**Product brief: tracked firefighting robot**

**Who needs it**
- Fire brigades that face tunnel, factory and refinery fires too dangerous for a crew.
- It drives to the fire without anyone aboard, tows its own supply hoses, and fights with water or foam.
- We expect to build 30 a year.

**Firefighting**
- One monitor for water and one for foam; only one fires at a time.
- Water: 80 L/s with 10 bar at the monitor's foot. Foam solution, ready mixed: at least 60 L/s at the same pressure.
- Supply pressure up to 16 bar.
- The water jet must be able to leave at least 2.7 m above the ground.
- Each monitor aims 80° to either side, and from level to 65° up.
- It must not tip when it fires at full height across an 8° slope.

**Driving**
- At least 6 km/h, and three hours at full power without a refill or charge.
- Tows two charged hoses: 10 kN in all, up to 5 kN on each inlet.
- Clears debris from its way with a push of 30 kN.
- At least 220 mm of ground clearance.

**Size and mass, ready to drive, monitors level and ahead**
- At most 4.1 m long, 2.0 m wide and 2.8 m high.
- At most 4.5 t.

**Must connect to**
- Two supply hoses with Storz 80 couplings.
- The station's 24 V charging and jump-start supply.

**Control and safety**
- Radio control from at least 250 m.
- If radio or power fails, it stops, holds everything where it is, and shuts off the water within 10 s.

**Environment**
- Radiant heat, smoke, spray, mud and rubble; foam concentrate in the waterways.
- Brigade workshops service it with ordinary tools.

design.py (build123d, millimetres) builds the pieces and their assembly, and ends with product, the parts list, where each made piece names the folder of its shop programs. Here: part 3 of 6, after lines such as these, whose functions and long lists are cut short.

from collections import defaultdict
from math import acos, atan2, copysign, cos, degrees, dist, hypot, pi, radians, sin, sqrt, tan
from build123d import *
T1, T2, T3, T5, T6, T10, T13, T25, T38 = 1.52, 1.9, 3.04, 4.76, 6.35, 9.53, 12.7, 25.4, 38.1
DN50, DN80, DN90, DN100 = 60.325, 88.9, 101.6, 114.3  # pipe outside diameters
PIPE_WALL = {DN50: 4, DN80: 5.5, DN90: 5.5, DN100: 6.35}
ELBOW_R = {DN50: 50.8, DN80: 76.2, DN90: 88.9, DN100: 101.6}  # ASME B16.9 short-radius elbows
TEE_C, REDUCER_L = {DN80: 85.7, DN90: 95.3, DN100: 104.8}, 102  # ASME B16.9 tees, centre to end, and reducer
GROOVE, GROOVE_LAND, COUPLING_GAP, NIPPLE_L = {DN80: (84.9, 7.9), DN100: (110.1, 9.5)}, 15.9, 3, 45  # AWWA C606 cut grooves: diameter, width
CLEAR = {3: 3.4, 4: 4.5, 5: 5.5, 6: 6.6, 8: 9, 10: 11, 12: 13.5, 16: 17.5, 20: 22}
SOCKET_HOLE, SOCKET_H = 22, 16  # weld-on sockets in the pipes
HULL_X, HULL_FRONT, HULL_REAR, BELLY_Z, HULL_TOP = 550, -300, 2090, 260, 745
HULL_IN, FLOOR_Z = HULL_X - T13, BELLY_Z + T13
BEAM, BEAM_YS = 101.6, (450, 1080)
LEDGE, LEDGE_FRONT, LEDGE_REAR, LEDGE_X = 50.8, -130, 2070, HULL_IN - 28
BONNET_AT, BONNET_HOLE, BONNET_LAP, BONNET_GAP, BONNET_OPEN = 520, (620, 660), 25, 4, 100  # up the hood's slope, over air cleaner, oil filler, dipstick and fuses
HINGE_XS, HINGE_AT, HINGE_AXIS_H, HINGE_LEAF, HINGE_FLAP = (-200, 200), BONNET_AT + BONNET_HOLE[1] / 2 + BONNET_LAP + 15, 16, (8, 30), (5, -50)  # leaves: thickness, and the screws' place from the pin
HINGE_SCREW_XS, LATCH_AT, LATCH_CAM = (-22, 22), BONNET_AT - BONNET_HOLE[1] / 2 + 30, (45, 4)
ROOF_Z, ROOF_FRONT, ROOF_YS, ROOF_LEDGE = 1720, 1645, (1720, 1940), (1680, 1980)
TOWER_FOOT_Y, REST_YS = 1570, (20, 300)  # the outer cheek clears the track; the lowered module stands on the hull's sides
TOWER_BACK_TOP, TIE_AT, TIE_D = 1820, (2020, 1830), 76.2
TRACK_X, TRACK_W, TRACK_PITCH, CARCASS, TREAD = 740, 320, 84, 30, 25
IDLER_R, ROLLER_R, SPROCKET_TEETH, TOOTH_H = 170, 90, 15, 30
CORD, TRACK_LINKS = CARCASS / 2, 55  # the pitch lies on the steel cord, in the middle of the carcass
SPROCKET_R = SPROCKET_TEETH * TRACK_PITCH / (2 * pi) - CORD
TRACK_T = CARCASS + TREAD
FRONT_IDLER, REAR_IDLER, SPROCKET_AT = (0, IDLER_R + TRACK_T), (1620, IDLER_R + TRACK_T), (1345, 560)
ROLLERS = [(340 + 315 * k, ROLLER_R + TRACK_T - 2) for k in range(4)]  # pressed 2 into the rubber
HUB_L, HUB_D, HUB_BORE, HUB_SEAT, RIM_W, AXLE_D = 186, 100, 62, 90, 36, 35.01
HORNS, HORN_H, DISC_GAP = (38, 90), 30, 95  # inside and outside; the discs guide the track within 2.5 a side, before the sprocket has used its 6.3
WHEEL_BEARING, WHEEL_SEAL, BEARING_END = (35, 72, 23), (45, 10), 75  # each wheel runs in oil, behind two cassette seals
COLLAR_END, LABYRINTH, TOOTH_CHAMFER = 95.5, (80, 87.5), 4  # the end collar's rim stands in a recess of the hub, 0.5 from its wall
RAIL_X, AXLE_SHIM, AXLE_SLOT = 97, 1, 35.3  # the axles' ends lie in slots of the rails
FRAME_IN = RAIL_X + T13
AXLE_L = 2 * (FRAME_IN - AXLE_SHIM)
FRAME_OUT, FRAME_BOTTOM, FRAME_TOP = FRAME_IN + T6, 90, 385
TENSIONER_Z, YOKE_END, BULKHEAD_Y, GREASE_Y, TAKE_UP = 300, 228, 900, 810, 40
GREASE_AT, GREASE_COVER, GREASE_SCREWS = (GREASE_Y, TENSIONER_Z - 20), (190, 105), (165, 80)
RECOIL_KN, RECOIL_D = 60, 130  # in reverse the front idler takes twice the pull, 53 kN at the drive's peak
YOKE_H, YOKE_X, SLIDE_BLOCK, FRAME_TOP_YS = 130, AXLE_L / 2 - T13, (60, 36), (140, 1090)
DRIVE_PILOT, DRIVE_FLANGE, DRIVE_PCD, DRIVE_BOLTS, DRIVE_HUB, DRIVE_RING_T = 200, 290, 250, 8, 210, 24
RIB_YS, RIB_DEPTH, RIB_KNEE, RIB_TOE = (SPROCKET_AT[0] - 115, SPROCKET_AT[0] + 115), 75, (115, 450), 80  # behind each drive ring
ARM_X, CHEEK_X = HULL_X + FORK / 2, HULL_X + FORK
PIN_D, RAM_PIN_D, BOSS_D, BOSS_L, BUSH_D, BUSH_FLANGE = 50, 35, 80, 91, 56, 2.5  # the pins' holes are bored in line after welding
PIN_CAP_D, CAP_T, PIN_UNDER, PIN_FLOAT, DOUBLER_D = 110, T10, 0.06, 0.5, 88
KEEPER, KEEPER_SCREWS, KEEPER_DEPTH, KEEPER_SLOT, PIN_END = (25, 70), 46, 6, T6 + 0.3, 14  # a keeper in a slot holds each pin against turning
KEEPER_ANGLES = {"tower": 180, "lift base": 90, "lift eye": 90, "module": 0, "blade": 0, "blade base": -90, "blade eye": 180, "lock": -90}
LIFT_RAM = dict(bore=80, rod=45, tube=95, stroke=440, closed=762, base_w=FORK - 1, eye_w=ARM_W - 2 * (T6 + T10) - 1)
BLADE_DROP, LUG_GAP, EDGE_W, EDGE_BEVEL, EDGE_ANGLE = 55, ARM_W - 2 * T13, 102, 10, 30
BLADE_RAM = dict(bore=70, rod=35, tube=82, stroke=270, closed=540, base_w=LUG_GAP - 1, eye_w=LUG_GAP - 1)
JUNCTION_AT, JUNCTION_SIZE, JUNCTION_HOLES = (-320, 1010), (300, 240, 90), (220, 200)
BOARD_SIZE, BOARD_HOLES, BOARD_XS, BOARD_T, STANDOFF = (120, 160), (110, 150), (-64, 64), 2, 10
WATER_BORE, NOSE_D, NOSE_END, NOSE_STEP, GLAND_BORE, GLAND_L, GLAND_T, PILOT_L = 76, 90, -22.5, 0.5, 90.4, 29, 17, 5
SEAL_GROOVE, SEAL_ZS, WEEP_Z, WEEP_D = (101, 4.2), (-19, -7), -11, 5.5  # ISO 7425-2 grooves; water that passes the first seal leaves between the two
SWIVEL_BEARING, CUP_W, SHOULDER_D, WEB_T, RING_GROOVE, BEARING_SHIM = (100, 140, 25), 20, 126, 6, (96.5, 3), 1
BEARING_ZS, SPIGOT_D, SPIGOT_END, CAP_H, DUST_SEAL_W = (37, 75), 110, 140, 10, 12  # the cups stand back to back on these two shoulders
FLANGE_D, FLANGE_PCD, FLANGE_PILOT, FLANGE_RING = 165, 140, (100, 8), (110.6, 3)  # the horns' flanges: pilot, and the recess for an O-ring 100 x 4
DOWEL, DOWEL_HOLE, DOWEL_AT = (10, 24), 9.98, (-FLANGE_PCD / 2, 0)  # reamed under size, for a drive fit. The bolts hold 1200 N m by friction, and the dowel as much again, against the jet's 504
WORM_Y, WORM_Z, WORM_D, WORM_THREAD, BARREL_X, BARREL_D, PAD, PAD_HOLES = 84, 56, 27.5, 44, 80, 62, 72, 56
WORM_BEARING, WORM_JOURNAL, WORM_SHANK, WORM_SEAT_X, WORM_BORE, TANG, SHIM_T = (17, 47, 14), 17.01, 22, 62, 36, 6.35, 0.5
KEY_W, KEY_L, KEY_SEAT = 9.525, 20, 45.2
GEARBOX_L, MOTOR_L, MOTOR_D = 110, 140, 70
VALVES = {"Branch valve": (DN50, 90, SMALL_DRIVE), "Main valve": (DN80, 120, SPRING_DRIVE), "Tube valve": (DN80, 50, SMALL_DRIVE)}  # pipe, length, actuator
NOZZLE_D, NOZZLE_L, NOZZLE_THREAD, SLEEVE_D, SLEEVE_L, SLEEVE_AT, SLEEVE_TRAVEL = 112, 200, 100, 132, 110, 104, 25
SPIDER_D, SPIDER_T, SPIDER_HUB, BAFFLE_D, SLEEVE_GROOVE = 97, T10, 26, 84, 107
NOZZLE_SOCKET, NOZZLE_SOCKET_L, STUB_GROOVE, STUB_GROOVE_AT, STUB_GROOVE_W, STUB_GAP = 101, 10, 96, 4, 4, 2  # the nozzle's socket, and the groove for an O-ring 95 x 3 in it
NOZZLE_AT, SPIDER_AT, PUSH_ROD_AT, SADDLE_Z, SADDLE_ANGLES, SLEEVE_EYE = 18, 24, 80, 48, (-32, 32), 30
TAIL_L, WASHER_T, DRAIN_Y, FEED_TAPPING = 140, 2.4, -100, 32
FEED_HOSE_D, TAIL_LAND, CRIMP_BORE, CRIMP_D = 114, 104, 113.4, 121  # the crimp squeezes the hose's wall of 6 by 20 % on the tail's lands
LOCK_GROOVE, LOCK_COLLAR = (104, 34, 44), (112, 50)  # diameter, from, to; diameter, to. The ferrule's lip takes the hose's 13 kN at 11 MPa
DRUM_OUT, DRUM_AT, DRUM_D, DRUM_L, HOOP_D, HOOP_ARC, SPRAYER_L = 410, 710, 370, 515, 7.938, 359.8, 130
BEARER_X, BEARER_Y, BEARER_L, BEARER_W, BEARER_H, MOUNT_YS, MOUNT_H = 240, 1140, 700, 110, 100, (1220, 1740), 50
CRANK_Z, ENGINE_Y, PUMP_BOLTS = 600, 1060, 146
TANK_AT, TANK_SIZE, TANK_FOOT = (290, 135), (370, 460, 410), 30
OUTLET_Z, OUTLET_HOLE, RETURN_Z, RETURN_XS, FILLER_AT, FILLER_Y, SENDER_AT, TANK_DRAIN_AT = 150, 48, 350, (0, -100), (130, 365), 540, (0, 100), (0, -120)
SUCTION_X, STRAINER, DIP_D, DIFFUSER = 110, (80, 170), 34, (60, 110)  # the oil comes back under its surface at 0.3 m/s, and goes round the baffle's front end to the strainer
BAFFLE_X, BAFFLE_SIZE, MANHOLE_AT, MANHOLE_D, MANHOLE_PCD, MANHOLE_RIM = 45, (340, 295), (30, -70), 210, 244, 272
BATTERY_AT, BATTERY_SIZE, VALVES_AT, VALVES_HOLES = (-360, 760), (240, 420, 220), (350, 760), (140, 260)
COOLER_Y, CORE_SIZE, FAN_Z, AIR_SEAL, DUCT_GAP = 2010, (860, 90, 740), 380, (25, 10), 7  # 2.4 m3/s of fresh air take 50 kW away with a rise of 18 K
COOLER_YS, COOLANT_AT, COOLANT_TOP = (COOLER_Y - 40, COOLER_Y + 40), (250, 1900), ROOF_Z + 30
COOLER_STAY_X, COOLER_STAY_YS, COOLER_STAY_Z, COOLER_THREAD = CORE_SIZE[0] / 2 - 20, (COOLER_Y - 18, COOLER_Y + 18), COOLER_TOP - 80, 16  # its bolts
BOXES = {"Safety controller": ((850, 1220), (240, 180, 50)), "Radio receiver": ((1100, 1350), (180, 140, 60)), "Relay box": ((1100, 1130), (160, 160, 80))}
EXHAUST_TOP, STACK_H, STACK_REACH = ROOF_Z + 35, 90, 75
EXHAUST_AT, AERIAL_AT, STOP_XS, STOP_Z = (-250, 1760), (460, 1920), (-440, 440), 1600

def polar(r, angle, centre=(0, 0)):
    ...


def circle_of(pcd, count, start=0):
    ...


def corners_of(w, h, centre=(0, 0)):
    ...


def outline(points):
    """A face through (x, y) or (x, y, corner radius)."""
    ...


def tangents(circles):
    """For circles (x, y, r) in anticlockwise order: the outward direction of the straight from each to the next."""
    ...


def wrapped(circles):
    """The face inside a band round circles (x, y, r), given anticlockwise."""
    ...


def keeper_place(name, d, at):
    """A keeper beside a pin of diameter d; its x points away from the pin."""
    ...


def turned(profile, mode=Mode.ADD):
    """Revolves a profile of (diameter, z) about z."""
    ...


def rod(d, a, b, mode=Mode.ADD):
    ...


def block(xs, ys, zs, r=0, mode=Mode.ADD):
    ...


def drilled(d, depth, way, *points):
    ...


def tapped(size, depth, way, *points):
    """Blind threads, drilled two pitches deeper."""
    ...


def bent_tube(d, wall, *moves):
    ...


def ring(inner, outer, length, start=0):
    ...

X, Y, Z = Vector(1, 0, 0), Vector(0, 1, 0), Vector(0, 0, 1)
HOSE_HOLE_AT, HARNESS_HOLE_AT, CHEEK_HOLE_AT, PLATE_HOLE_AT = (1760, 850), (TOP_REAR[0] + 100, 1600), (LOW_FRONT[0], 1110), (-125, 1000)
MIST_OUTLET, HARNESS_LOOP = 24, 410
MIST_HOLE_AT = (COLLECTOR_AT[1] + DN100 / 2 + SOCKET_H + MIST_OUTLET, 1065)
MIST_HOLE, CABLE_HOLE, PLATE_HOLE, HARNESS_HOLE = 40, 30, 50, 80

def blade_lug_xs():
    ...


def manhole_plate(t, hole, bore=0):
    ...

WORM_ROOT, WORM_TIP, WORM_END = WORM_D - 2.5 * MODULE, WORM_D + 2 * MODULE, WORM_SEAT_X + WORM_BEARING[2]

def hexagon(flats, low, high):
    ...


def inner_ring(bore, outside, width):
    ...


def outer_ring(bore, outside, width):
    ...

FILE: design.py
def make_wheel_bearing_outer():
    bore, outside, width = WHEEL_BEARING
    with BuildPart() as outer:  # with its rollers
        add(outer_ring(bore, outside, width))
        for z in (0, width - 0.5):
            drilled(outside - 9, 0.5, Z, (0, 0, z))
    return outer.part


def make_swivel_bearing_inner():
    """The cone, from the cup's back."""
    with BuildPart() as cone:
        turned([(SWIVEL_BEARING[0], 0), (111, 0), (119, SWIVEL_BEARING[2]), (SWIVEL_BEARING[0], SWIVEL_BEARING[2])])
    return cone.part


def make_swivel_bearing_outer():
    with BuildPart() as outer:  # with its rollers
        turned([(SWIVEL_BEARING[1], 0), (SWIVEL_BEARING[1], CUP_W), (117.6, CUP_W), (111.84, 2), (SHOULDER_D + 1, 2), (SHOULDER_D + 1, 0)])
    return outer.part


def make_worm_bearing_inner():
    return inner_ring(*WORM_BEARING)


def make_worm_bearing_outer():
    return outer_ring(*WORM_BEARING)


def flanged_bush(bore, outside, length, flange):
    with BuildPart() as bush:
        turned([(bore + 0.04, -length), (outside - 1, -length), (outside + 0.04, 1 - length), (outside + 0.04, 0), (flange, 0), (flange, BUSH_FLANGE), (bore + 0.04, BUSH_FLANGE)])
    return bush.part


def make_arm_bush():
    return flanged_bush(PIN_D, BUSH_D, 38, 70)


def make_blade_bush():
    return flanged_bush(RAM_PIN_D, 41, 22, 55)


def make_rotary_seal():
    """Drawn before it is squeezed in its groove."""
    root, width = SEAL_GROOVE
    return ring(NOSE_D, root + 1.4, width - 0.6, 0.3)


def make_sleeve_o_ring():
    with BuildPart() as seal:
        Torus((SLEEVE_GROOVE + 3) / 2, 1.5)
    return seal.part


def make_dust_seal():
    outer, w = SWIVEL_BEARING[1], DUST_SEAL_W
    with BuildPart() as seal:
        turned([(outer, 0), (outer, w), (SPIGOT_D + 4, w), (SPIGOT_D + 0.1, 5), (SPIGOT_D + 0.1, 3), (SPIGOT_D + 3, 3), (SPIGOT_D + 8, w - 3), (outer - 4, w - 3), (outer - 4, 0)])
    return seal.part


def make_retaining_ring():
    """Two turns of edge-wound strip, joined by an offset; it is wound into its groove by hand."""
    (root, high), outer, strip_t, half = RING_GROOVE, 110, 1.4, 4
    upper = high - strip_t
    with BuildPart() as clip:
        for level, gap in ((0, (-half, 2 * half)), (upper, (-2 * half, half))):
            add(ring(root, outer, strip_t, level))
            block((0, outer), gap, (level, level + strip_t), mode=Mode.SUBTRACT)
        with BuildSketch(Plane.YZ.offset(root / 2)):
            Polygon((-half, 0), (half, upper), (half, high), (-half, strip_t), align=None)
        extrude(amount=(outer - root) / 2 - 0.25)
    return clip.part


def make_key():
    with BuildPart() as key:
        with BuildSketch():
            SlotOverall(KEY_L, KEY_W)
        extrude(amount=KEY_W)
    return key.part


def make_grease_nipple():
    with BuildPart() as nipple:
        hexagon(9, 0, 3)
        turned([(0, -5.5), (8, -5.5), (8, 0), (4.5, 3), (4.5, 7), (6.5, 8), (6.5, 9), (4, 11), (0, 11)])
    return nipple.part

# Bought: running gear and hydraulics


def track_stations():
    """(y, z, outward direction) of each link on the track's inner face, a pitch apart along the cord, from the middle of the sprocket's wrap."""
    wheels = [(*SPROCKET_AT, SPROCKET_R), (*FRONT_IDLER, IDLER_R), (*REAR_IDLER, IDLER_R)]
    ways, runs = tangents(wheels), []
    for k, (wheel, after) in enumerate(zip(wheels, wheels[1:] + wheels[:1])):
        wrap, r = (ways[k] - ways[k - 1]) % 360, wheel[2] + CORD
        runs.append((radians(wrap) * r, lambda s, w=wheel, a=ways[k - 1], r=r: (*polar(w[2], a + degrees(s / r), w), a + degrees(s / r))))
        start = polar(wheel[2], ways[k], wheel)
        runs.append((dist(start, polar(after[2], ways[k], after)), lambda s, p=start, a=ways[k]: (*polar(s, a + 90, p), a)))
    length, stations = sum(run[0] for run in runs), []
    for k in range(2 * TRACK_LINKS):
        s = (runs[0][0] / 2 + k * length / TRACK_LINKS / 2) % length
        for run, spot in runs:
            if s <= run:
                stations.append(spot(s))
                break
            s -= run
    return stations[0::2], stations[1::2]


def make_track():
    """Drawn in (y, z) about its middle plane: sprocket windows, and between them steel cores with two guide horns under staggered lugs."""
    wheels = [(*SPROCKET_AT, SPROCKET_R), (*FRONT_IDLER, IDLER_R), (*REAR_IDLER, IDLER_R)]
    windows, cores = ([Location((y, z), a) for y, z, a in some] for some in track_stations())
    lug = lambda top: outline([(CARCASS - 4, -27), (top, -17), (top, 17), (CARCASS - 4, 27)])
    bent = lambda at: any(dist(tuple(at.position)[:2], wheel[:2]) < wheel[2] + 1 for wheel in wheels)  # round a wheel a lug's corners would stand proud
    horn, (inner, outer) = outline([(4, -20), (4, 20), (-HORN_H, 9), (-HORN_H, -9)]), (w / 2 for w in HORNS)
    with BuildPart() as track:
        with BuildSketch():
            add(wrapped([(y, z, r + CARCASS) for y, z, r in wheels]))
            add(wrapped(wheels), mode=Mode.SUBTRACT)
        extrude(amount=TRACK_W / 2, both=True)
        add([Solid.extrude(lug(TRACK_T - 0.7 * bent(at)), Z * (TRACK_W / 2 - 22)).moved(at * Pos(0, 0, z)) for some, z in ((cores, 22), (windows, -TRACK_W / 2)) for at in some]
            + [Solid.extrude(horn, Z * (outer - inner)).moved(at * Pos(0, 0, z)) for at in cores for z in (inner, -outer)])
        add([Solid.make_box(CARCASS + 8, 54, 2 * inner, Plane((-6, -27, -inner))).moved(at) for at in windows], mode=Mode.SUBTRACT)
    return track.part


SPROCKET_SEAT = TRACK_X - T25 / 2 - HULL_X - DRIVE_RING_T  # from the travel drive's flange


def make_travel_motor():
    with BuildPart() as motor:
        turned([(0, -175), (150, -175), (160, -165), (160, -50), (DRIVE_PILOT - 4, -40), (DRIVE_PILOT - 0.1, -22), (DRIVE_PILOT - 0.1, 0), (DRIVE_FLANGE, 0), (DRIVE_FLANGE, 20), (190, 20), (190, 80), (140, 80), (140, 200), (0, 200)])
        drilled(CLEAR[16], 20, Z, *[(*p, 0) for p in circle_of(DRIVE_PCD, DRIVE_BOLTS, 22.5)])
        for x in (-40, 40):
            rod(34, (x, 0, -190), (x, 0, -175))  # ports
    return motor.part


def make_travel_hub():
    with BuildPart() as hub:
        turned([(140.1, 80.2), (DRIVE_HUB, 80.2), (DRIVE_HUB, SPROCKET_SEAT - 22), (DRIVE_FLANGE, SPROCKET_SEAT - 22), (DRIVE_FLANGE, SPROCKET_SEAT), (DRIVE_HUB, SPROCKET_SEAT), (DRIVE_HUB, 262), (DRIVE_HUB - 14, 270),
                (DRIVE_HUB - 30, 270), (DRIVE_HUB - 34, 276), (0, 276), (0, 200.2), (140.1, 200.2)])
        drilled(16, 22, -Z, *[(*p, SPROCKET_SEAT) for p in circle_of(DRIVE_PCD, DRIVE_BOLTS)])
        for x in (-60, 60):
            rod(22, (x, 0, 276), (x, 0, 281))  # oil plugs
    return hub.part


def make_track_tensioner():
    """A recoil spring and a grease cylinder in line, from the bulkhead to the yoke."""
    length, d = BULKHEAD_Y - YOKE_END, RECOIL_D
    coils = [p for k in range(7) for p in ((d - 32, 150 + 44 * k), (d - 2, 158 + 44 * k), (d - 2, 178 + 44 * k), (d - 32, 186 + 44 * k))]
    with BuildPart() as unit:
        turned([(0, 0), (85, 0), (85, 125), (d, 125), (d, 145), *coils, (d, 455), (d, 475), (50, 475), (50, length), (30, length), (30, length + T38), (0, length + T38)])
        drilled(16, 30, Z, (0, 0, 0))
        rod(18, (30, 0, BULKHEAD_Y - GREASE_Y), (66, 0, BULKHEAD_Y - GREASE_Y))  # grease valve
    return unit.part


def ram_barrel(bore, rod_d, tube, stroke, closed, base_w, eye_w):
    """Along +x from the base pin; the holding valve and its ports face +z."""
    front = 75 + 60 + stroke + 65
    with BuildPart() as barrel:
        rod(tube, (55, 0, 0), (front, 0, 0))
        rod(66, (0, -base_w / 2, 0), (0, base_w / 2, 0))
        block((0, 56), (-22, 22), (-26, 26))
        block((90, 160), (-28, 28), (tube / 2 - 10, tube / 2 + 34))
        rod(12, (160, 0, tube / 2 + 4), (front - 60, 0, tube / 2 + 4))
        drilled(bore, 60 + stroke, X, (75, 0, 0))
        drilled(rod_d + 0.1, 70, X, (front - 66, 0, 0))
        drilled(RAM_PIN_D + 0.05, base_w, Y, (0, -base_w / 2, 0))
    return barrel.part


def ram_rod(bore, rod_d, tube, stroke, closed, base_w, eye_w):
    with BuildPart() as ram:
        rod(bore - 0.1, (75, 0, 0), (135, 0, 0))
        rod(rod_d, (135, 0, 0), (closed - 20, 0, 0))
        rod(66, (closed, -eye_w / 2, 0), (closed, eye_w / 2, 0))
        drilled(RAM_PIN_D + 0.05, eye_w, Y, (closed, -eye_w / 2, 0))
    return ram.part


def make_lift_cylinder():
    return ram_barrel(*LIFT_RAM.values())


def make_lift_rod():
    return ram_rod(*LIFT_RAM.values())


def make_blade_cylinder():
    return ram_barrel(*BLADE_RAM.values())


def make_blade_rod():
    return ram_rod(*BLADE_RAM.values())


ENGINE_FOOT = FLOOR_Z + BEARER_H + MOUNT_H - CRANK_Z


def make_engine():
    """From the pump pad (SAE B, two bolts) along +y, on the crank's axis."""
    with BuildPart() as engine:
        rod(400, (0, 0, 0), (0, 110, 0))  # SAE 4 flywheel housing
        block((-150, 150), (110, 730), (-130, 300), 25)
        block((-120, 120), (200, 700), (-300, -130), 40)  # sump
        block((-125, 125), (130, 710), (300, 400), 15)  # head
        block((-85, 85), (150, 690), (400, 470), 30)  # rocker cover
        rod(36, (0, 170, 470), (0, 170, 495))  # oil filler
        rod(12, (152, 160, -100), (152, 160, 500))  # dipstick
        block((134, 170), (156, 164), (500, 530), 3)
        block((125, 215), (200, 640), (300, 370), 20)  # inlet manifold
        block((150, 240), (470, 700), (90, 240), 12)  # injection pump
        for y in (300, 400):
            rod(90, (190, y, 50), (190, y, 190))  # oil and fuel filters
        rod(100, (-195, 110, 20), (-195, 340, 20))  # starter
        rod(140, (-205, 570, 230), (-205, 740, 230))  # alternator
        rod(70, (-150, 180, 340), (-150, 560, 340))  # exhaust manifold
        rod(150, (-200, 330, 430), (-200, 480, 430))  # turbocharger
        for d, z in ((170, 0), (130, 250)):
            rod(d, (0, 730, z), (0, 775, z))  # pulleys
        for y in MOUNT_YS:
            block((-BEARER_X - 40, BEARER_X + 40), (y - ENGINE_Y - 35, y - ENGINE_Y + 35), (ENGINE_FOOT, ENGINE_FOOT + 14))
            block((-150, 150), (y - ENGINE_Y - 35, y - ENGINE_Y + 35), (ENGINE_FOOT, -120))
            drilled(CLEAR[12], 14, Z, (-BEARER_X, y - ENGINE_Y, ENGINE_FOOT), (BEARER_X, y - ENGINE_Y, ENGINE_FOOT))
        drilled(101.6, 10, Y, (0, 0, 0))
        drilled(12, 30, Y, (-PUMP_BOLTS / 2, 0, 0), (PUMP_BOLTS / 2, 0, 0))
        drilled(10, 25, -Z, *[(*p, 470) for p in corners_of(100, 400, (0, 420))])
    return engine.part


def make_silencer_set():
    """The engine maker's silencer and air cleaner on their saddle, in the engine's frame."""
    x, y = EXHAUST_AT[0], EXHAUST_AT[1] - ENGINE_Y
    with BuildPart() as top:
        block((-70, 70), (190, 650), (470, 478))
        for at in (300, 520):
            block((x, 220), (at, at + 8), (560, 620))
            block((-30, 30), (at, at + 8), (478, 560))
        rod(190, (x, 230, 650), (x, y + 60, 650))
        rod(60, (x, y, 650), (x, y, EXHAUST_TOP - CRANK_Z))
        rod(200, (220, 200, 640), (220, 620, 640))
        drilled(50, 300, -Z, (x, y, EXHAUST_TOP - CRANK_Z))
        drilled(CLEAR[10], 8, Z, *[(*p, 470) for p in corners_of(100, 400, (0, 420))])
    return top.part


def make_tail_pipe():
    """From the exhaust's end: a clamp, a storm collar over the roof's hole, and a stack that blows up and to the right, away from the controls and the feed hose. Its mouth is cut plumb, against rain."""
    with BuildPart() as tail:
        turned([(60, -26), (66, -26), (66, -20), (128, -29), (130, -27), (66, -16), (66, 3), (57, 3), (57, 0), (60, 0)])
        add(bent_tube(60, 1.5, STACK_H, (45, 90), 110).moved(bending((0, 0, 3), Z, -X)))
        split(bisect_by=Plane.YZ.offset(-STACK_REACH))
    return tail.part


def make_engine_mount():
    with BuildPart() as mount:
        turned([(0, -18), (12, -18), (12, 0), (75, 0), (75, 4), (66, 14), (66, MOUNT_H - 14), (75, MOUNT_H - 4), (75, MOUNT_H), (12, MOUNT_H), (12, MOUNT_H + 30), (0, MOUNT_H + 30)])
    return mount.part


def make_pump_stack():
    """Two travel pumps, the charge pump and the working pump, along -y from the pad."""
    with BuildPart() as pumps:
        rod(101.5, (0, 9, 0), (0, 0, 0))
        block((-90, 90), (-16, 0), (-60, 60))
        rod(100, (0, -16, 0), (0, -70, 0))
        for y in (-70, -260):
            block((-95, 95), (y - 175, y), (-90, 90), 18)
            block((-50, 50), (y - 140, y - 35), (90, 135), 6)  # swash-plate servo
            rod(120, (0, y - 175, 0), (0, y - 190, 0))
        block((-65, 65), (-570, -450), (-70, 70), 14)
        drilled(CLEAR[12], 16, -Y, (-PUMP_BOLTS / 2, 0, 0), (PUMP_BOLTS / 2, 0, 0))
    return pumps.part


def make_valve_block():
    with BuildPart() as valves:
        block((-85, 85), (-145, 145), (0, 12), 8)
        block((-50, 50), (-115, 115), (12, 120), 4)
        for y in (-75, -25, 25):
            rod(40, (-110, y, 80), (110, y, 80))  # proportional solenoids
        rod(80, (0, 75, 120), (0, 75, 260))  # return filter
        drilled(CLEAR[10], 12, Z, *[(*p, 0) for p in corners_of(*VALVES_HOLES)])
    return valves.part


def cooler_top_bolts():
    return [(hand * COOLER_STAY_X, y - COOLER_Y) for hand in (1, -1) for y in COOLER_STAY_YS]


def make_cooler_pack():
    """Radiator and oil cooler side by side, with their fan, its hydraulic motor, and a duct frame toward the grille. The header tank's cap stands above the roof."""
    (w, deep, h), neck, duct = CORE_SIZE, (COOLANT_AT[0], COOLANT_AT[1] - COOLER_Y), HULL_REAR - COOLER_Y - DUCT_GAP
    with BuildPart() as pack:
        block((-LEDGE_X - 18, LEDGE_X + 18), (-60, 60), (0, 6))
        block((-w / 2, w / 2), (-deep / 2, duct), (6, h))
        block((AIR_SEAL[0] - w / 2, w / 2 - AIR_SEAL[0]), (deep / 2, duct), (6 + AIR_SEAL[0], h - AIR_SEAL[0]), mode=Mode.SUBTRACT)
        for xs in ((-400, 90), (110, 400)):
            block(xs, (deep / 2 - 10, deep / 2), (70, 680), mode=Mode.SUBTRACT)
        rod(630, (0, -deep / 2, FAN_Z), (0, -110, FAN_Z))
        drilled(600, 40, Y, (0, -110, FAN_Z))
        rod(150, (0, -125, FAN_Z), (0, -60, FAN_Z))
        block((neck[0] - 100, neck[0] + 100), (neck[1] - 40, 20), (h, h + 105), 20)
        rod(44, (*neck, h + 105), (*neck, COOLANT_TOP - HULL_TOP - 20))
        rod(60, (*neck, COOLANT_TOP - HULL_TOP - 20), (*neck, COOLANT_TOP - HULL_TOP))
        drilled(CLEAR[8], 6, Z, *[(x, y - COOLER_Y, 0) for x in (-LEDGE_X, LEDGE_X) for y in COOLER_YS])
        tapped(8, COOLER_THREAD, -Z, *[(*p, h) for p in cooler_top_bolts()])
    return pack.part


def foam_frame(w, h, width, t):
    with BuildPart() as seal:
        with BuildSketch():
            Rectangle(w, h)
            Rectangle(w - 2 * width, h - 2 * width, mode=Mode.SUBTRACT)
        extrude(amount=t)
    return seal.part


def make_cooler_seal():
    """Stuck round the grille. The cooler's duct frame squeezes it by 30 %, so that no hot air comes back to the fan."""
    return foam_frame(CORE_SIZE[0], CORE_SIZE[2] - 6, *AIR_SEAL)


def make_filler_neck():
    """From the tank's rear wall along +x, and up along +y through the deck."""
    reach, rise, r = FILLER_Y - TANK_AT[1] - TANK_SIZE[1] / 2, HULL_TOP + 20 - FLOOR_Z - FILLER_AT[1], 75
    with BuildPart() as neck:
        add(bent_tube(59.8, 2, reach - r + T3, (90, r), rise - r).moved(Pos(-T3, 0)))
        rod(80, (reach, rise, 0), (reach, rise + 28, 0))  # cap
    return neck.part


def make_suction_union():
    """Its inner end is threaded for the strainer."""
    with BuildPart() as union:
        turned([(38, -25), (45, -25), (45, -T3), (OUTLET_HOLE - 0.2, -T3), (OUTLET_HOLE - 0.2, 0), (58, 0), (58, 10), (45, 10), (45, 26), (38, 26)])
    return union.part


def make_suction_strainer():
    """From the tank's outer face, like its union. Its mesh is left undrawn"""
    d, length = STRAINER
    with BuildPart() as strainer:
        turned([(45, -T3), (60, -T3), (60, -25), (d, -25), (d, -T3 - length), (0, -T3 - length), (0, 2 - T3 - length), (d - 4, 2 - T3 - length), (d - 4, -27), (45, -27)])
    return strainer.part


def make_return_pipe():
    """Along +x out of the tank; along -y it drops to a diffuser, whose perforations are left undrawn"""
    (d, length), reach, r = DIFFUSER, 62, 45
    foot = T5 + 40 - RETURN_Z
    with BuildPart() as dip:
        add(bent_tube(DIP_D - 0.2, 2, 26 + reach - r, (90, r), -foot - length - r).moved(Pos(26, 0) * Rot(0, 0, 180)))
        add(ring(d - 3, d, length).moved(frame((-reach, foot, 0), Y)))
        add(ring(DIP_D - 4.2, d, 2, length - 2).moved(frame((-reach, foot, 0), Y)))
    return dip.part


def make_manhole_gasket():
    """Drawn as squeezed."""
    return manhole_plate(WASHER_T, CLEAR[8], MANHOLE_D + 6)


def make_fuel_pickup():
    """Along +x out of the tank; its drop tube, along -y, ends 12 above the base."""
    with BuildPart() as pickup:
        rod(OUTLET_HOLE - 0.2, (-T3 - 3, 0, 0), (6, 0, 0))
        drilled(12, 20, X, (-10, 0, 0))
        add(bent_tube(12, 1, 40, (90, 20), OUTLET_Z - T5 - 32).moved(Pos(26, 0) * Rot(0, 0, 180)))
    return pickup.part


def make_tank_drain():
    """From the tank's underside."""
    with BuildPart() as drain:
        turned([(0, 3), (21.8, 3), (21.8, 0), (34, 0), (34, -8), (24, -8), (24, -12), (0, -12)])
        with BuildSketch(Plane.XY.offset(-12)):
            RegularPolygon(4, 6, major_radius=False)
        extrude(amount=6, mode=Mode.SUBTRACT)
    return drain.part


def make_level_sender():
    with BuildPart() as sender:
        turned([(0, 25 - TANK_SIZE[2]), (22, 25 - TANK_SIZE[2]), (22, -T3), (25.8, -T3), (25.8, 0), (40, 0), (40, 8), (34, 8), (34, 26), (0, 26)])
    return sender.part


def make_tank_union():
    with BuildPart() as union:
        turned([(19, -T3), (25.8, -T3), (25.8, 0), (36, 0), (36, 10), (26, 10), (26, 26), (19, 26)])
    return union.part


# Bought: electrics


def make_battery():
    w, l, h = BATTERY_SIZE
    with BuildPart() as battery:
        block((-w / 2, w / 2), (-l / 2, l / 2), (0, h), 10)
        fillet(battery.edges().group_by(Axis.Z)[-1], 5)
        for y in (-l / 2 + 40, l / 2 - 40):
            rod(18, (80, y, h), (80, y, h + 20))
    return battery.part


def make_battery_fuse():
    """From the battery's top, on its plus post."""
    with BuildPart() as terminal:
        block((-16, 16), (-50, 16), (2, 30), 5)
        drilled(18, 20, Z, (0, 0, 0))
    return terminal.part


def control_unit(name):
    w, h, deep = BOXES[name][1]
    with BuildPart() as unit:
        block((-w / 2, w / 2), (-h / 2, h / 2), (0, deep), 10)
        block((-25, 25), (-h / 2 - 24, h / 2 + 24), (0, 4), 6)
        block((-35, 35), (-18, 18), (deep, deep + 16), 5)  # keyed socket
        drilled(CLEAR[6], 4, Z, (0, -h / 2 - 12, 0), (0, h / 2 + 12, 0))
    return unit.part


def make_safety_controller():
    return control_unit("Safety controller")


def make_radio_receiver():
    return control_unit("Radio receiver")


def make_relay_box():
    return control_unit("Relay box")


def board_posts():
    return [p for x in BOARD_XS for p in corners_of(*BOARD_HOLES, (x, 0))]


def lid_screws():
    return corners_of(JUNCTION_SIZE[0] - 16, JUNCTION_SIZE[1] - 16)


GLAND_XS, GLAND_Z = [x + step for x in BOARD_XS for step in (-36, 0, 36)], 22


def make_junction_box():
    w, h, deep = JUNCTION_SIZE
    with BuildPart() as box:
        block((-w / 2, w / 2), (-h / 2, h / 2), (0, deep), 8)
        block((3 - w / 2, w / 2 - 3), (3 - h / 2, h / 2 - 3), (4, deep), 5, Mode.SUBTRACT)
        for p in lid_screws():
            rod(14, (*p, deep - 20), (*p, deep))
        for p in board_posts():
            rod(7, (*p, 4), (*p, 4 + STANDOFF))
        for x in GLAND_XS:
            rod(30, (x, h / 2, GLAND_Z), (x, h / 2 + 20, GLAND_Z))
        drilled(20, 24, Y, *[(x, h / 2 - 4, GLAND_Z) for x in GLAND_XS])
        drilled(6, 16, -Z, *[(*p, deep) for p in lid_screws()])
        drilled(3, 9, -Z, *[(*p, 4 + STANDOFF) for p in board_posts()])
        drilled(CLEAR[6], 4, Z, *[(*p, 0) for p in corners_of(*JUNCTION_HOLES)])
    return box.part


def make_junction_lid():
    w, h, _ = JUNCTION_SIZE
    with BuildPart() as lid:
        block((-w / 2, w / 2), (-h / 2, h / 2), (0, 5), 8)
        drilled(CLEAR[6], 5, Z, *[(*p, 0) for p in lid_screws()])
    return lid.part


def make_gearbox():
    """From its flange along +z."""
    with BuildPart() as gearbox:
        block((-PAD / 2, PAD / 2), (-PAD / 2, PAD / 2), (0, 8), 5)
        turned([(38, 0), (38, WORM_END - BARREL_X), (WORM_BEARING[1] - 0.1, WORM_END - BARREL_X), (WORM_BEARING[1] - 0.1, 0), (66, 0), (66, GEARBOX_L), (0, GEARBOX_L), (0, 0)])
        drilled(14.1, 30, Z, (0, 0, 0))
        drilled(CLEAR[6], 8, Z, *[(*p, 0) for p in corners_of(PAD_HOLES, PAD_HOLES)])
    return gearbox.part


def make_motor():
    end = GEARBOX_L + MOTOR_L
    with BuildPart() as motor:
        turned([(0, GEARBOX_L), (MOTOR_D, GEARBOX_L), (MOTOR_D, end - 32), (MOTOR_D - 2, end - 32), (MOTOR_D - 2, end - 30), (MOTOR_D, end - 30), (MOTOR_D, end - 4), (MOTOR_D - 8, end), (0, end)])
        rod(18, (0, 0, end - 16), (MOTOR_D / 2 + 12, 0, end - 16))  # keyed socket
    return motor.part


def make_motor_shaft():
    end = WORM_END - BARREL_X
    with BuildPart() as shaft:
        rod(14, (0, 0, end - 7.5), (0, 0, 29.9))
        for way in (1, -1):
            block((-8, 8), sorted((way * (TANG - 0.1) / 2, way * 8)), (end - 8, end + 0.5), mode=Mode.SUBTRACT)
    return shaft.part


def make_pattern_actuator():
    """In the nozzle body's frame, on a saddle."""
    with BuildPart() as actuator:
        rod(NOZZLE_D + 22, (0, 0, SADDLE_Z - 18), (0, 0, SADDLE_Z + 18))
        block((0, 100), (-46, 46), (0, 100), mode=Mode.INTERSECT)
        block((NOZZLE_D / 2 + 8, PUSH_ROD_AT + 18), (-20, 20), (-60, SADDLE_Z + 18), 4)
        drilled(NOZZLE_D + 10, 120, Z, (0, 0, -40))
        drilled(16, SLEEVE_TRAVEL + 10, Z, (PUSH_ROD_AT, 0, -20))
        drilled(10.1, 80, Z, (PUSH_ROD_AT, 0, 0))
        for a in SADDLE_ANGLES:
            drilled(CLEAR[6], 12, polar(1, a), (*polar(NOZZLE_D / 2, a), SADDLE_Z))
    return actuator.part


def make_pattern_motor():
    with BuildPart() as motor:
        rod(62, (PUSH_ROD_AT + 18, 0, -30), (PUSH_ROD_AT + 105, 0, -30))
    return motor.part


def make_pattern_rod():
    """Drawn out: the straight jet."""
    eye = SLEEVE_AT + SLEEVE_EYE
    with BuildPart() as push:
        rod(15.9, (PUSH_ROD_AT, 0, SLEEVE_TRAVEL - 20), (PUSH_ROD_AT, 0, SLEEVE_TRAVEL - 10))
        rod(10, (PUSH_ROD_AT, 0, SLEEVE_TRAVEL - 10), (PUSH_ROD_AT, 0, eye - 7))
        block((SLEEVE_D / 2, PUSH_ROD_AT + 3), (-8, 8), (eye - 10, eye + 10))
        drilled(CLEAR[6], 30, X, (SLEEVE_D / 2, 0, eye))
    return push.part


def make_work_lamp():
    with BuildPart() as lamp:
        turned([(0, -28), (12, -28), (12, 0), (56, 0), (92, 35), (100, 70), (100, 84), (88, 84), (88, 76), (0, 76)])
    return lamp.part


def make_lamp_lens():
    with BuildPart() as lens:
        turned([(0, 76), (88, 76), (88, 84), (60, 91), (0, 94)])
    return lens.part


def make_beacon():
    with BuildPart() as beacon:
        turned([(0, -22), (12, -22), (12, 0), (60, 0), (60, 20), (52, 24), (48, 80), (34, 92), (0, 95)])
    return beacon.part


def make_camera():
    with BuildPart() as camera:
        turned([(0, -45), (60, -45), (60, 0), (92, 0), (92, 6), (84, 12), (46, 12), (42, 6), (0, 6)])
    return camera.part


def make_camera_nut():
    return ring(60, 76, 8)


def make_aerial():
    with BuildPart() as aerial:
        turned([(0, -22), (16, -22), (16, 0), (44, 0), (44, 20), (22, 40), (22, 210), (34, 214), (34, 226), (12, 232), (10, 290), (0, 292)])
    return aerial.part


def make_stop_button():
    with BuildPart() as button:
        turned([(0, -47), (21, -47), (21, -14), (22, -14), (22, 0), (29.5, 0), (29.5, 11), (18, 11), (18, 20), (40, 20), (40, 32), (30, 39), (0, 39)])
    return button.part


def make_key_switch():
    with BuildPart() as switch:
        turned([(0, -47), (21, -47), (21, -14), (22, -14), (22, 0), (29.5, 0), (29.5, 9), (25, 12), (0, 12)])
        block((-1.2, 1.2), (-11, 11), (12, 36))  # key
    return switch.part


def make_battery_isolator():
    """From the deck's underside; its lockable handle stands above the deck."""
    with BuildPart() as switch:
        turned([(0, -42), (56, -42), (56, 0), (22, 0), (22, 14), (19, 14), (19, 26), (0, 26)])
        block((-9, 9), (-2.5, 2.5), (26, 50))
        for y in (-15, 15):
            rod(10, (0, y, -42), (0, y, -60))  # studs
    return switch.part


def make_stop_button_nut():
    return ring(22, 29, 6)


def make_jump_socket():
    with BuildPart() as socket:
        turned([(0, -45), (60, -45), (60, 0), (80, 0), (80, 6), (66, 6), (66, 34), (60, 40), (0, 40)])
        for x in (-12, 12):
            rod(10, (x, 0, -60), (x, 0, -45))  # studs
    return socket.part


# Bought: the bonnet's fittings. Hinge and latch are drawn from the hood's outer face

BONNET_TOP = BONNET_GAP + T3


def make_bonnet_seal():
    """Drawn as squeezed, by a third."""
    return foam_frame(BONNET_HOLE[0] + 36, BONNET_HOLE[1] + 36, 15, BONNET_GAP)


def make_hinge_leaf():
    t, at = HINGE_LEAF
    with BuildPart() as leaf:
        block((-35, 35), (12, at + 14), (0, t), 4)
        for xs in ((-35, -15), (15, 35)):
            rod(20, *[(x, 0, HINGE_AXIS_H) for x in xs])
            block(xs, (0, 18), (0, HINGE_AXIS_H))
        rod(8, (-15, 0, HINGE_AXIS_H), (15, 0, HINGE_AXIS_H))
        drilled(CLEAR[6], t, Z, *[(x, at, 0) for x in HINGE_SCREW_XS])
    return leaf.part


def make_hinge_flap():
    t, at = HINGE_FLAP
    with BuildPart() as flap:
        block((-35, 35), (at - 12, -16), (BONNET_TOP, BONNET_TOP + t), 4)
        block((-14.9, 14.9), (-24, -3), (BONNET_TOP + 2, HINGE_AXIS_H + 2))
        rod(20, (-14.9, 0, HINGE_AXIS_H), (14.9, 0, HINGE_AXIS_H))
        drilled(8.1, 30, X, (-15, 0, HINGE_AXIS_H))
        drilled(CLEAR[6], t, Z, *[(x, at, BONNET_TOP) for x in HINGE_SCREW_XS])
    return flap.part


def make_latch_body():
    with BuildPart() as body:
        turned([(14.1, 0.1 - T3), (22, 0.1 - T3), (22, BONNET_TOP), (30, BONNET_TOP), (30, BONNET_TOP + 3), (26, BONNET_TOP + 5), (14.1, BONNET_TOP + 5)])
    return body.part


def make_latch_handle():
    """A T handle, which also lifts the bonnet, on a spindle with a square end."""
    foot, top = 0.2 - T3 - LATCH_CAM[1], BONNET_TOP + 5.1
    with BuildPart() as handle:
        turned([(0, -T3), (14, -T3), (14, top), (24, top), (18, top + 22), (0, top + 22)])
        block((-40, 40), (-9, 9), (top + 22, top + 34), 8)
        block((-4, 4), (-4, 4), (foot, -T3))
        drilled(6, 12, Z, (0, 0, foot))
    return handle.part


def make_latch_cam():
    reach, t = LATCH_CAM
    with BuildPart() as cam:
        block((-10, 10), (-reach, 11), (-T3 - t, -T3), 8)
        block((-4.03, 4.03), (-4.03, 4.03), (-T3 - t, -T3), mode=Mode.SUBTRACT)
    return cam.part


# Bought: water fittings


def make_elbow(d):
    """From the origin along +x, turning to +y."""
    return bent_tube(d, PIPE_WALL[d], (90, ELBOW_R[d]))


def make_tee(d):
    """The run along x, the branch along +y."""
    c = TEE_C[d]
    with BuildPart() as fitting:
        rod(d, (-c, 0, 0), (c, 0, 0))
        rod(d - 0.2, (0, 0, 0), (0, c, 0))
        drilled(d - 2 * PIPE_WALL[d], 2 * c, X, (-c, 0, 0))
        drilled(d - 2 * PIPE_WALL[d] - 0.2, c, Y, (0, 0, 0))
    return fitting.part


def make_reducer():
    """From its small end along z."""
    small, large = DN80 - 2 * PIPE_WALL[DN80], DN100 - 2 * PIPE_WALL[DN100]
    with BuildPart() as fitting:
        turned([(DN80, 0), (DN80, 20), (DN100, REDUCER_L - 20), (DN100, REDUCER_L), (large, REDUCER_L), (large, REDUCER_L - 20), (small, 20), (small, 0)])
    return fitting.part


def coupling_bolts(d):
    return [(way * (d / 2 + 26), 0) for way in (-1, 1)]


def make_coupling_half(d):
    """About the gap between two pipes, on the +y side; its keys lie in their grooves."""
    (root, width), key = GROOVE[d], COUPLING_GAP / 2 + GROOVE_LAND
    end = key + width - 1.5
    half = [(d + 16, 15), (d + 1, 15), (d + 1, key), (root, key), (root, end), (d + 16, end), (d + 28, 15)]
    with BuildPart() as shell:
        turned([*half, *((dia, -z) for dia, z in reversed(half))])
        block((-d, d), (-d, 0), (-30, 30), mode=Mode.SUBTRACT)
        for x, _ in coupling_bolts(d):
            block(sorted((copysign(d / 2 + 9, x), x + copysign(12, x))), (0, 16), (-13, 13))
            drilled(CLEAR[10], 16, Y, (x, 0, 0))
    return shell.part


def make_coupling_gasket(d):
    """Drawn before it is stretched over the pipes."""
    return ring(d - 2.4, d + 16, 29, -14.5)


def make_flange_o_ring():
    with BuildPart() as seal:
        Torus((FLANGE_PILOT[0] + 4) / 2, 2)
    return seal.part


def make_flange_dowel():  # ISO 2338, m6
    d, length = DOWEL[0] + 0.012, DOWEL[1]
    with BuildPart() as dowel:
        turned([(0, 0), (d - 2, 0), (d, 1), (d, length - 1), (d - 2, length), (0, length)])
    return dowel.part


def make_drum_mesh():
    """Its wires are left undrawn"""
    with BuildPart() as mesh:
        rod(DRUM_D - 2 * T1 - 4, (0, 0, 0), (0, 0, 0.8))
    return mesh.part


def make_valve(name):
    """A butterfly valve with welding ends along z, its actuator toward +x."""
    d, length, ((long, wide, high), _) = VALVES[name]
    bore = d - 2 * PIPE_WALL[d]
    with BuildPart() as valve:
        turned([(bore, 0), (d, 0), (d, 0.3 * length), (d + 26, 0.36 * length), (d + 26, 0.64 * length), (d, 0.7 * length), (d, length), (bore, length)])
        rod(28, (d / 2, 0, length / 2), (1.2 * d, 0, length / 2))
        block((1.15 * d, 1.15 * d + long), (-wide / 2, wide / 2), ((length - high) / 2, (length + high) / 2), 12)
        drilled(10.1, 1.5 * d, X, (-d / 2 - 6, 0, length / 2))
    return valve.part


def make_valve_disc(d):
    """About its middle, shut."""
    with BuildPart() as disc:
        Sphere(d / 2 - PIPE_WALL[d] - 0.1)
        block((-d, d), (-d, d), (-4, 4), mode=Mode.INTERSECT)
        rod(10, (-d / 2 - 5.9, 0, 0), (d - 6.1, 0, 0))
    return disc.part


def make_inlet_coupling():
    """Storz 80 with a check valve, whose flap stays undrawn."""
    with BuildPart() as coupling:
        turned([(102, 0), (DN100, 0), (DN100, 14), (120, 20), (120, 66), (132, 74), (132, 100), (104, 100), (104, 92), (76, 92), (76, 60)])
        for way in (1, -1):
            block(sorted((way * 53, way * 63)), (-14, 14), (100, 116))
    return coupling.part


def make_mist_head():
    with BuildPart() as head:
        hexagon(24, 0, 10)
        turned([(0, -26), (16, -26), (16, 10), (16, 24), (8, 32), (0, 32)])
        drilled(4, 58, Z, (0, 0, -26))
    return head.part


def make_mist_valve():
    with BuildPart() as valve:
        turned([(0, -SOCKET_H), (16, -SOCKET_H), (16, 0), (34, 0), (34, 46), (0, 46)])
        rod(30, (0, 0, MIST_OUTLET), (56, 0, MIST_OUTLET))
        drilled(10, 30, Z, (0, 0, -SOCKET_H))
    return valve.part


def make_pipe_socket():
    """From the pipe's crown."""
    with BuildPart() as boss:
        turned([(16, -4), (SOCKET_HOLE - 0.2, -4), (SOCKET_HOLE - 0.2, 0), (26, 0), (26, SOCKET_H), (16, SOCKET_H)])
    return boss.part


def make_drain_valve():
    with BuildPart() as valve:
        hexagon(22, 0, 14)
        rod(16, (0, 0, -SOCKET_H), (0, 0, 22))
    return valve.part


def make_relief_valve():
    with BuildPart() as valve:
        hexagon(24, 0, 14)
        turned([(0, -SOCKET_H), (16, -SOCKET_H), (16, 14), (22, 14), (22, 46), (0, 46)])
    return valve.part


def make_pressure_transmitter():
    with BuildPart() as transmitter:
        hexagon(24, 0, 10)
        turned([(0, -SOCKET_H), (16, -SOCKET_H), (16, 10), (22, 10), (22, 42), (12, 42), (12, 54), (0, 54)])
    return transmitter.part


def make_hose_ferrule():
    """Drawn as crimped: its lip lies in the tail's groove, and its barrel presses the hose into the tail's serrations."""
    (neck, low, high), end = LOCK_GROOVE, TAIL_L - 8
    with BuildPart() as ferrule:
        turned([(neck, low + 0.5), (CRIMP_D, low + 0.5), (CRIMP_D, end - 4), (CRIMP_D + 3, end), (CRIMP_BORE + 3, end), (CRIMP_BORE, end - 4), (CRIMP_BORE, high), (neck, high)])
    return ferrule.part


def grommet(hole, t, bore):
    with BuildPart() as bush:
        turned([(bore, -t), (hole - 1, -t), (hole + 0.3, 1 - t), (hole + 0.3, 0), (hole + 8, 0), (hole + 6, 3), (bore, 3)])
    return bush.part


def make_hose_grommet():
    return grommet(MIST_HOLE, T6, 34)


def make_plate_grommet():
    return grommet(PLATE_HOLE, T10, 44)


def make_harness_grommet():
    return grommet(HARNESS_HOLE, T13, 72)


def make_cable_grommet():
    return grommet(CABLE_HOLE, T10, 25)


def make_nozzle_o_ring():
    with BuildPart() as seal:
        Torus((STUB_GROOVE + 3) / 2, 1.5)
    return seal.part


def make_vent_cock():
    with BuildPart() as cock:
        turned([(0, -SOCKET_H), (16, -SOCKET_H), (16, 0), (22, 0), (22, 20), (9, 24), (9, 134), (0, 134)])
        rod(8, (-36, 0, 132), (36, 0, 132))
    return cock.part


# Every screw and nut goes in with medium-strength threadlocker, and every water thread with sealant
# How it goes together. Each put() places copies, gives them a body and their joins, and is a step of the order.

PLACES, BODIES = defaultdict(list), defaultdict(list, frame=[])
JOINS, JOINTS, LOOPS, COUPLES, DRIVES = [], [], [], [], []
SIDES = {"left": 1, "right": -1}


def frame(at, z, x=None):
    z = Vector(z)
    return Plane(at, x_dir=x or (Y if abs(z.normalized().X) > 0.9 else X), z_dir=z).location


def side(x):
    """For a plate drawn in (y, z), from x toward +x."""
    return Plane.YZ.offset(x).location


def beside(hand, x, t):
    """The same, from x outward on either side."""
    return side(x if hand > 0 else -x - t)


def cross(y):
    """For a plate drawn in (x, z), from y toward -y."""
    return Plane.XZ.offset(-y).location


def outward(hand, x, yz):
    return frame((hand * x, *yz), X * hand)


def bending(start, heading, toward):
    return frame(start, heading.cross(toward), heading)


def lift(z):
    return Pos(0, 0, z)


def axis_of(at):
    return at.z_axis.direction


def listed(v):
    return [round(c, 4) for c in v]

class Bench:
    """A group of pieces that is put together by itself."""

    def __init__(self, name, body):
        self.name, self.body, self.steps = name, body, []

    def place(self, piece, at, body=None, **joins):
        PLACES[piece].append(at)
        copy = f"{piece}-{len(PLACES[piece])}"
        BODIES[body or self.body].append(copy)
        JOINS.extend([copy, other, kind] for kind, others in joins.items() for other in ([others] if isinstance(others, str) else others))
        return copy

    def step(self, copies, way, travel=300, **more):
        self.steps.append({"put": copies, **({"from": listed(way), "travel": travel} if self.steps and "in_place" not in more else {}), **more})

    def put(self, piece, at, way=Z, travel=300, body=None, **joins):
        self.step([copy := self.place(piece, at, body, **joins)], way, travel)
        return copy

    def push(self, piece, at, travel=150, body=None, sense=1, **joins):
        """Puts a copy in along its own z."""
        return self.put(piece, at, axis_of(at) * sense, travel, body, **joins)

    def screw(self, piece, at, points=((0, 0),), body=None, singly=False, way_out=lambda at: ()):
        """way_out: for a screw that sits in a corner, the moves that follow its own length."""
        length = int(piece.rpartition("x")[2]) if "x" in piece else 30
        copies = [self.place(piece, at * Pos(*p), body) for p in points]
        for some, p in zip([[copy] for copy in copies] if singly else [copies], points):
            self.step(some, axis_of(at), length + 3)
            if moves := way_out((at * Pos(*p)).position):
                self.thread_in(axis_of(at) * (length + 3), *moves)

    def thread_in(self, *moves):
        """The last step's whole way, from its place outward."""
        step = self.steps[-1]
        self.steps[-1] = {"put": step["put"], "path": [listed(move) for move in moves]}

    def take(self, group, way=Z, travel=600, **more):
        self.steps.append({"group": group.name, "steps": group.steps})
        self.steps.append({"put": ["@" + group.name], **({"from": listed(way), "travel": travel} if len(self.steps) > 1 else {}), **more})


def joint(name, on, at, limits=None, kind="hinge", sense=1, **more):
    """The body that moves has the joint's name."""
    JOINTS.append({"name": name, "type": kind, "on": on, "moves": name, "at": listed(at.position), "axis": listed(axis_of(at) * sense), **({"range": list(limits)} if limits else {}), **more})


def drive(name, by, rated, peak, speed, brake=True):
    DRIVES.append({"joint": name, "by": by, "rated": rated, "peak": peak, "speed": speed, "brake": brake})


def bearing(bench, piece, at, way, shaft, housing, bodies, travel=150):
    bench.step([bench.place(f"{piece} inner ring", at, bodies[0], press=shaft), bench.place(f"{piece} outer ring", at, bodies[1], press=housing)], way, travel)


def pinned(bench, piece, name, hand, x, at, fork, body=None, turn=0, sense=1, inner_way=()):
    """A pin through a fork from x, toward +x if hand is 1. Its keeper lies at x; a large pin has a cap on its other end."""
    d, way = PIN_D if piece in ("Module pin", "Tower pin") else RAM_PIN_D, X * hand
    away = Vector(0, *polar(1, KEEPER_ANGLES[name] + turn))
    seat = frame((x, *at), way, away)
    bench.push(piece, seat, fork + PIN_END + 5, body, sense)
    keeper = seat * Pos(keeper_place(name, d, (0, 0)).position.length, 0) * Rot(180, 0, 0)
    bench.push("Pin keeper", keeper, 20, body)
    bench.thread_in(away * (KEEPER_DEPTH + 1), way * -20, *inner_way)
    bench.screw("Bolt M8x16", keeper * lift(T6), [(0, -KEEPER_SCREWS / 2), (0, KEEPER_SCREWS / 2)], body, bool(inner_way), lambda _: inner_way)
    if d == PIN_D:
        bench.push("Pin cap", end := seat * lift(fork + PIN_FLOAT), 20, body)
        bench.screw("Bolt M12x30", end * lift(CAP_T), body=body)


def weld_hull():
    hull = Bench("hull", "frame")
    belly = hull.put("Belly plate", lift(BELLY_Z))
    lugs = [hull.put("Blade lug", side(x), weld=belly) for x in blade_lug_xs()]
    posts = [hull.put("Ram post", beside(hand, LUG_GAP / 2, T13), weld=belly) for hand in SIDES.values()]
    ribs = {}
    for name, hand in SIDES.items():
        hull.put("Battery stop", Pos(BATTERY_AT[0] + hand * (BATTERY_SIZE[0] + 25) / 2, BATTERY_AT[1] - 100, FLOOR_Z), weld=belly)
        bearer = Bench(f"{name} bearer", "frame")
        channel = bearer.put("Engine bearer", Pos(hand * BEARER_X, BEARER_Y, FLOOR_Z), weld=belly)
        for y in MOUNT_YS:
            bearer.push("Weld nut", frame((hand * BEARER_X, y, FLOOR_Z + BEARER_H - T6), -Z), weld=channel)
        hull.take(bearer)
        ribs[hand] = [hull.put("Drive rib", frame((0, y + hand * T13 / 2, 0), Y * -hand, X * hand), weld=[belly, channel]) for y in RIB_YS]
    walls = {hand: hull.put("Hull side", beside(hand, HULL_IN, T13), X * hand, weld=[belly, *ribs[hand]]) for hand in SIDES.values()}
    beams = [hull.put("Cross beam", frame((0, y, FLOOR_Z + BEAM / 2), X), X, 1400, weld=[belly, *walls.values(), *posts * (y == BEAM_YS[0])]) for y in BEAM_YS]
    tail = hull.put("Tail plate", cross(HULL_REAR), Y, weld=[belly, *walls.values()])
    hull.put("Tow eye", side(-T25 / 2), Y, weld=tail)
    hull.put("Nose plate", Pos(), Z, 600, weld=[belly, *walls.values(), *lugs, *posts])
    towers, grommets = [], []
    for name, hand in SIDES.items():
        hull.put(f"{name.title()} ledge", frame((hand * HULL_IN, 0, HULL_TOP), Y * -hand, X * -hand), weld=[walls[hand], *ribs[hand]])
        hull.push("Drive ring", outward(hand, HULL_X, SPROCKET_AT), weld=walls[hand])
        towers.append(inner := hull.put("Inner tower cheek", beside(hand, HULL_IN, T13), weld=walls[hand]))
        hull.put("Roof ledge", frame((hand * HULL_IN, sum(ROOF_LEDGE) / 2, ROOF_Z), Y * -hand, X * -hand), weld=inner)
        back = hull.put("Tower back", cross(HULL_REAR) * Pos(hand * ARM_X, HULL_TOP), Y, weld=inner)
        foot = hull.put("Tower foot", Pos(hand * ARM_X, TOWER_FOOT_Y, HULL_TOP), X * hand, weld=[inner, back])
        outer = hull.put("Outer tower cheek", beside(hand, CHEEK_X, T13), X * hand, weld=[back, foot])
        grommets += [("Harness grommet", hand * HULL_IN, at, inner) for at in (HOSE_HOLE_AT, HARNESS_HOLE_AT)]
        grommets += [("Hose grommet", HULL_IN, MIST_HOLE_AT, inner), ("Hose grommet", CHEEK_X, MIST_HOLE_AT, outer)] if hand > 0 else []
        box = Bench(f"{name} track frame", "frame")
        plates = []
        for way in (-hand, hand):
            wall = Bench(f"{name} frame wall {len(plates) + 1}", "frame")
            plates.append(wall.put("Frame side", Pos(hand * TRACK_X, 0) * beside(way, FRAME_IN, T6), weld=[] if plates else beams))
            wall.put("Roller rail", Pos(hand * TRACK_X, 0) * beside(way, RAIL_X, T13), X * -way, weld=plates[-1])
            box.take(wall, X * way)
        bulkhead = box.put("Frame bulkhead", Pos(hand * TRACK_X, 0) * cross(BULKHEAD_Y + T25), weld=plates)
        webs = [box.put("Frame web", Pos(hand * TRACK_X, 0) * cross(y + T13 / 2), weld=plates) for y in BEAM_YS]
        box.put("Frame top", Pos(hand * TRACK_X, FRAME_TOP_YS[0], FRAME_TOP - T6), weld=[*plates, *webs, bulkhead])
        hull.take(box, X * hand)
    hull.put("Tower tie", frame((-HULL_IN, *TIE_AT), X), weld=towers)
    for piece, x, yz, cheek in grommets:
        hull.push(piece, frame((x, *yz), X * copysign(1, -x)), 20, press=cheek)
    return hull


def build_wheel(name, disc, at):
    wheel = Bench(name, name)
    hub = wheel.put("Wheel hub", at)
    ends = (at, at * Rot(180, 0, 0))
    rims = [wheel.push(disc, end * lift(DISC_GAP / 2), weld=hub) for end in ends]
    axle = wheel.push("Wheel axle", at, 240, "frame")
    for end in ends:
        bearing(wheel, "Wheel bearing", end * lift(BEARING_END - WHEEL_BEARING[2]), axis_of(end), axle, hub, ("frame", name))
        wheel.push("Wheel seal", end * lift(LABYRINTH[1] - 1 - WHEEL_SEAL[1]), 40, press=hub)
        wheel.push("Wheel collar", end, 40, "frame", press=axle)
    wheel.screw("Wheel plug", at * frame((HUB_D / 2 - 1, 0, 0), X))
    joint(name, "frame", frame(at.position, X))
    return wheel, rims[0]


def fit_undercarriage(robot, name, hand):
    middle = lambda yz: outward(hand, TRACK_X, yz)
    ends = lambda yz: (middle(yz), middle(yz) * Rot(180, 0, 0))
    seat = frame((hand * TRACK_X, BULKHEAD_Y, TENSIONER_Z), -Y, X * hand)
    robot.push("Track tensioner", seat, BULKHEAD_Y + 190)
    robot.screw("Bolt M16x50", seat * Rot(180, 0, 0) * lift(T25))
    yoke = Bench(f"{name} yoke", "frame")
    plate = yoke.put("Yoke plate", cross(YOKE_END) * Pos(hand * TRACK_X, TENSIONER_Z))
    for way in (1, -1):
        yoke.put("Yoke arm", Pos(hand * TRACK_X, 0) * beside(way, YOKE_X, T13), X * way, weld=plate)
    idler, rim = build_wheel(f"{name} front idler", "Idler disc", middle(FRONT_IDLER))
    rims = {idler.name: rim}
    yoke.take(idler, -Y)
    robot.take(yoke, -Y)
    for at in ends(FRONT_IDLER):  # the blocks slide in the frame's slots; the yoke stands where the tensioner holds it
        at *= lift(AXLE_L / 2)
        for piece, t in (("Slide block", T10), ("Slide plate", T6)):
            robot.push(piece, at, 20)
            at *= lift(t)
        robot.screw("Bolt M20x50", at)
    for label, disc, yz in [("rear idler", "Idler disc", REAR_IDLER), *((f"roller {k + 1}", "Roller disc", yz) for k, yz in enumerate(ROLLERS))]:
        wheel, rims[f"{name} {label}"] = build_wheel(f"{name} {label}", disc, middle(yz))
        robot.take(wheel, -Z, 400)
        for end in ends(yz):
            robot.put("Axle shim", end * lift(AXLE_L / 2), -Z, 200)  # chosen to fill the welded frame's width
            robot.screw("Bolt M20x40", end * lift(FRAME_OUT))
    cover = outward(hand, TRACK_X + FRAME_OUT, GREASE_AT)
    robot.push("Grease cover", cover)
    robot.screw("Screw M6x10", cover * lift(T3), corners_of(*GREASE_SCREWS))
    body, flange = f"{name} track", outward(hand, HULL_X + DRIVE_RING_T, SPROCKET_AT)
    turning = frame(flange.position, X * hand, Vector(0, *polar(1, track_stations()[0][0][2])))
    unit = [robot.place("Travel motor", flange), robot.place("Travel hub", turning, body)]
    robot.step(unit, X * hand, 500)
    robot.screw("Bolt M16x40", flange * lift(20), circle_of(DRIVE_PCD, DRIVE_BOLTS, 22.5), singly=True)
    sprocket = robot.push("Sprocket", turning * lift(SPROCKET_SEAT), body=body)
    robot.screw("Bolt M16x45", turning * lift(SPROCKET_SEAT + T25), circle_of(DRIVE_PCD, DRIVE_BOLTS), body)
    robot.step([track := robot.place("Track", side(hand * TRACK_X))], None, in_place="wound")
    joint(body, "frame", frame(flange.position, X))
    drive(body, unit, 3600, 5300, 620)
    COUPLES.extend({"follows": wheel, "drive": body, "between": [rim, sprocket], "belt": track} for wheel, rim in rims.items())


def ram_frame(x, base, eye):
    along = Vector(0, eye[0] - base[0], eye[1] - base[1]).normalized()
    return frame((x, *base), X.cross(along), along)


def fit_ram(robot, name, piece, ram, x, base, eye, moves, way):
    """Barrel and rod; the rod's eye closes a loop with the body that it moves."""
    at, out = ram_frame(x, base, eye), dist(base, eye) - ram["closed"]
    unit = [robot.place(f"{piece} cylinder", at, f"{name} cylinder"), robot.place(f"{piece} rod", at * Pos(out, 0), f"{name} rod")]
    robot.step(unit, way, 900)
    joint(f"{name} cylinder", "frame", frame((x, *base), X))
    joint(f"{name} rod", f"{name} cylinder", at * Rot(0, 90, 0), (-out, ram["stroke"] - out), "slide")
    LOOPS.append({"between": [f"{name} rod", moves], "at": [x, *eye], "axis": [1, 0, 0]})
    return unit
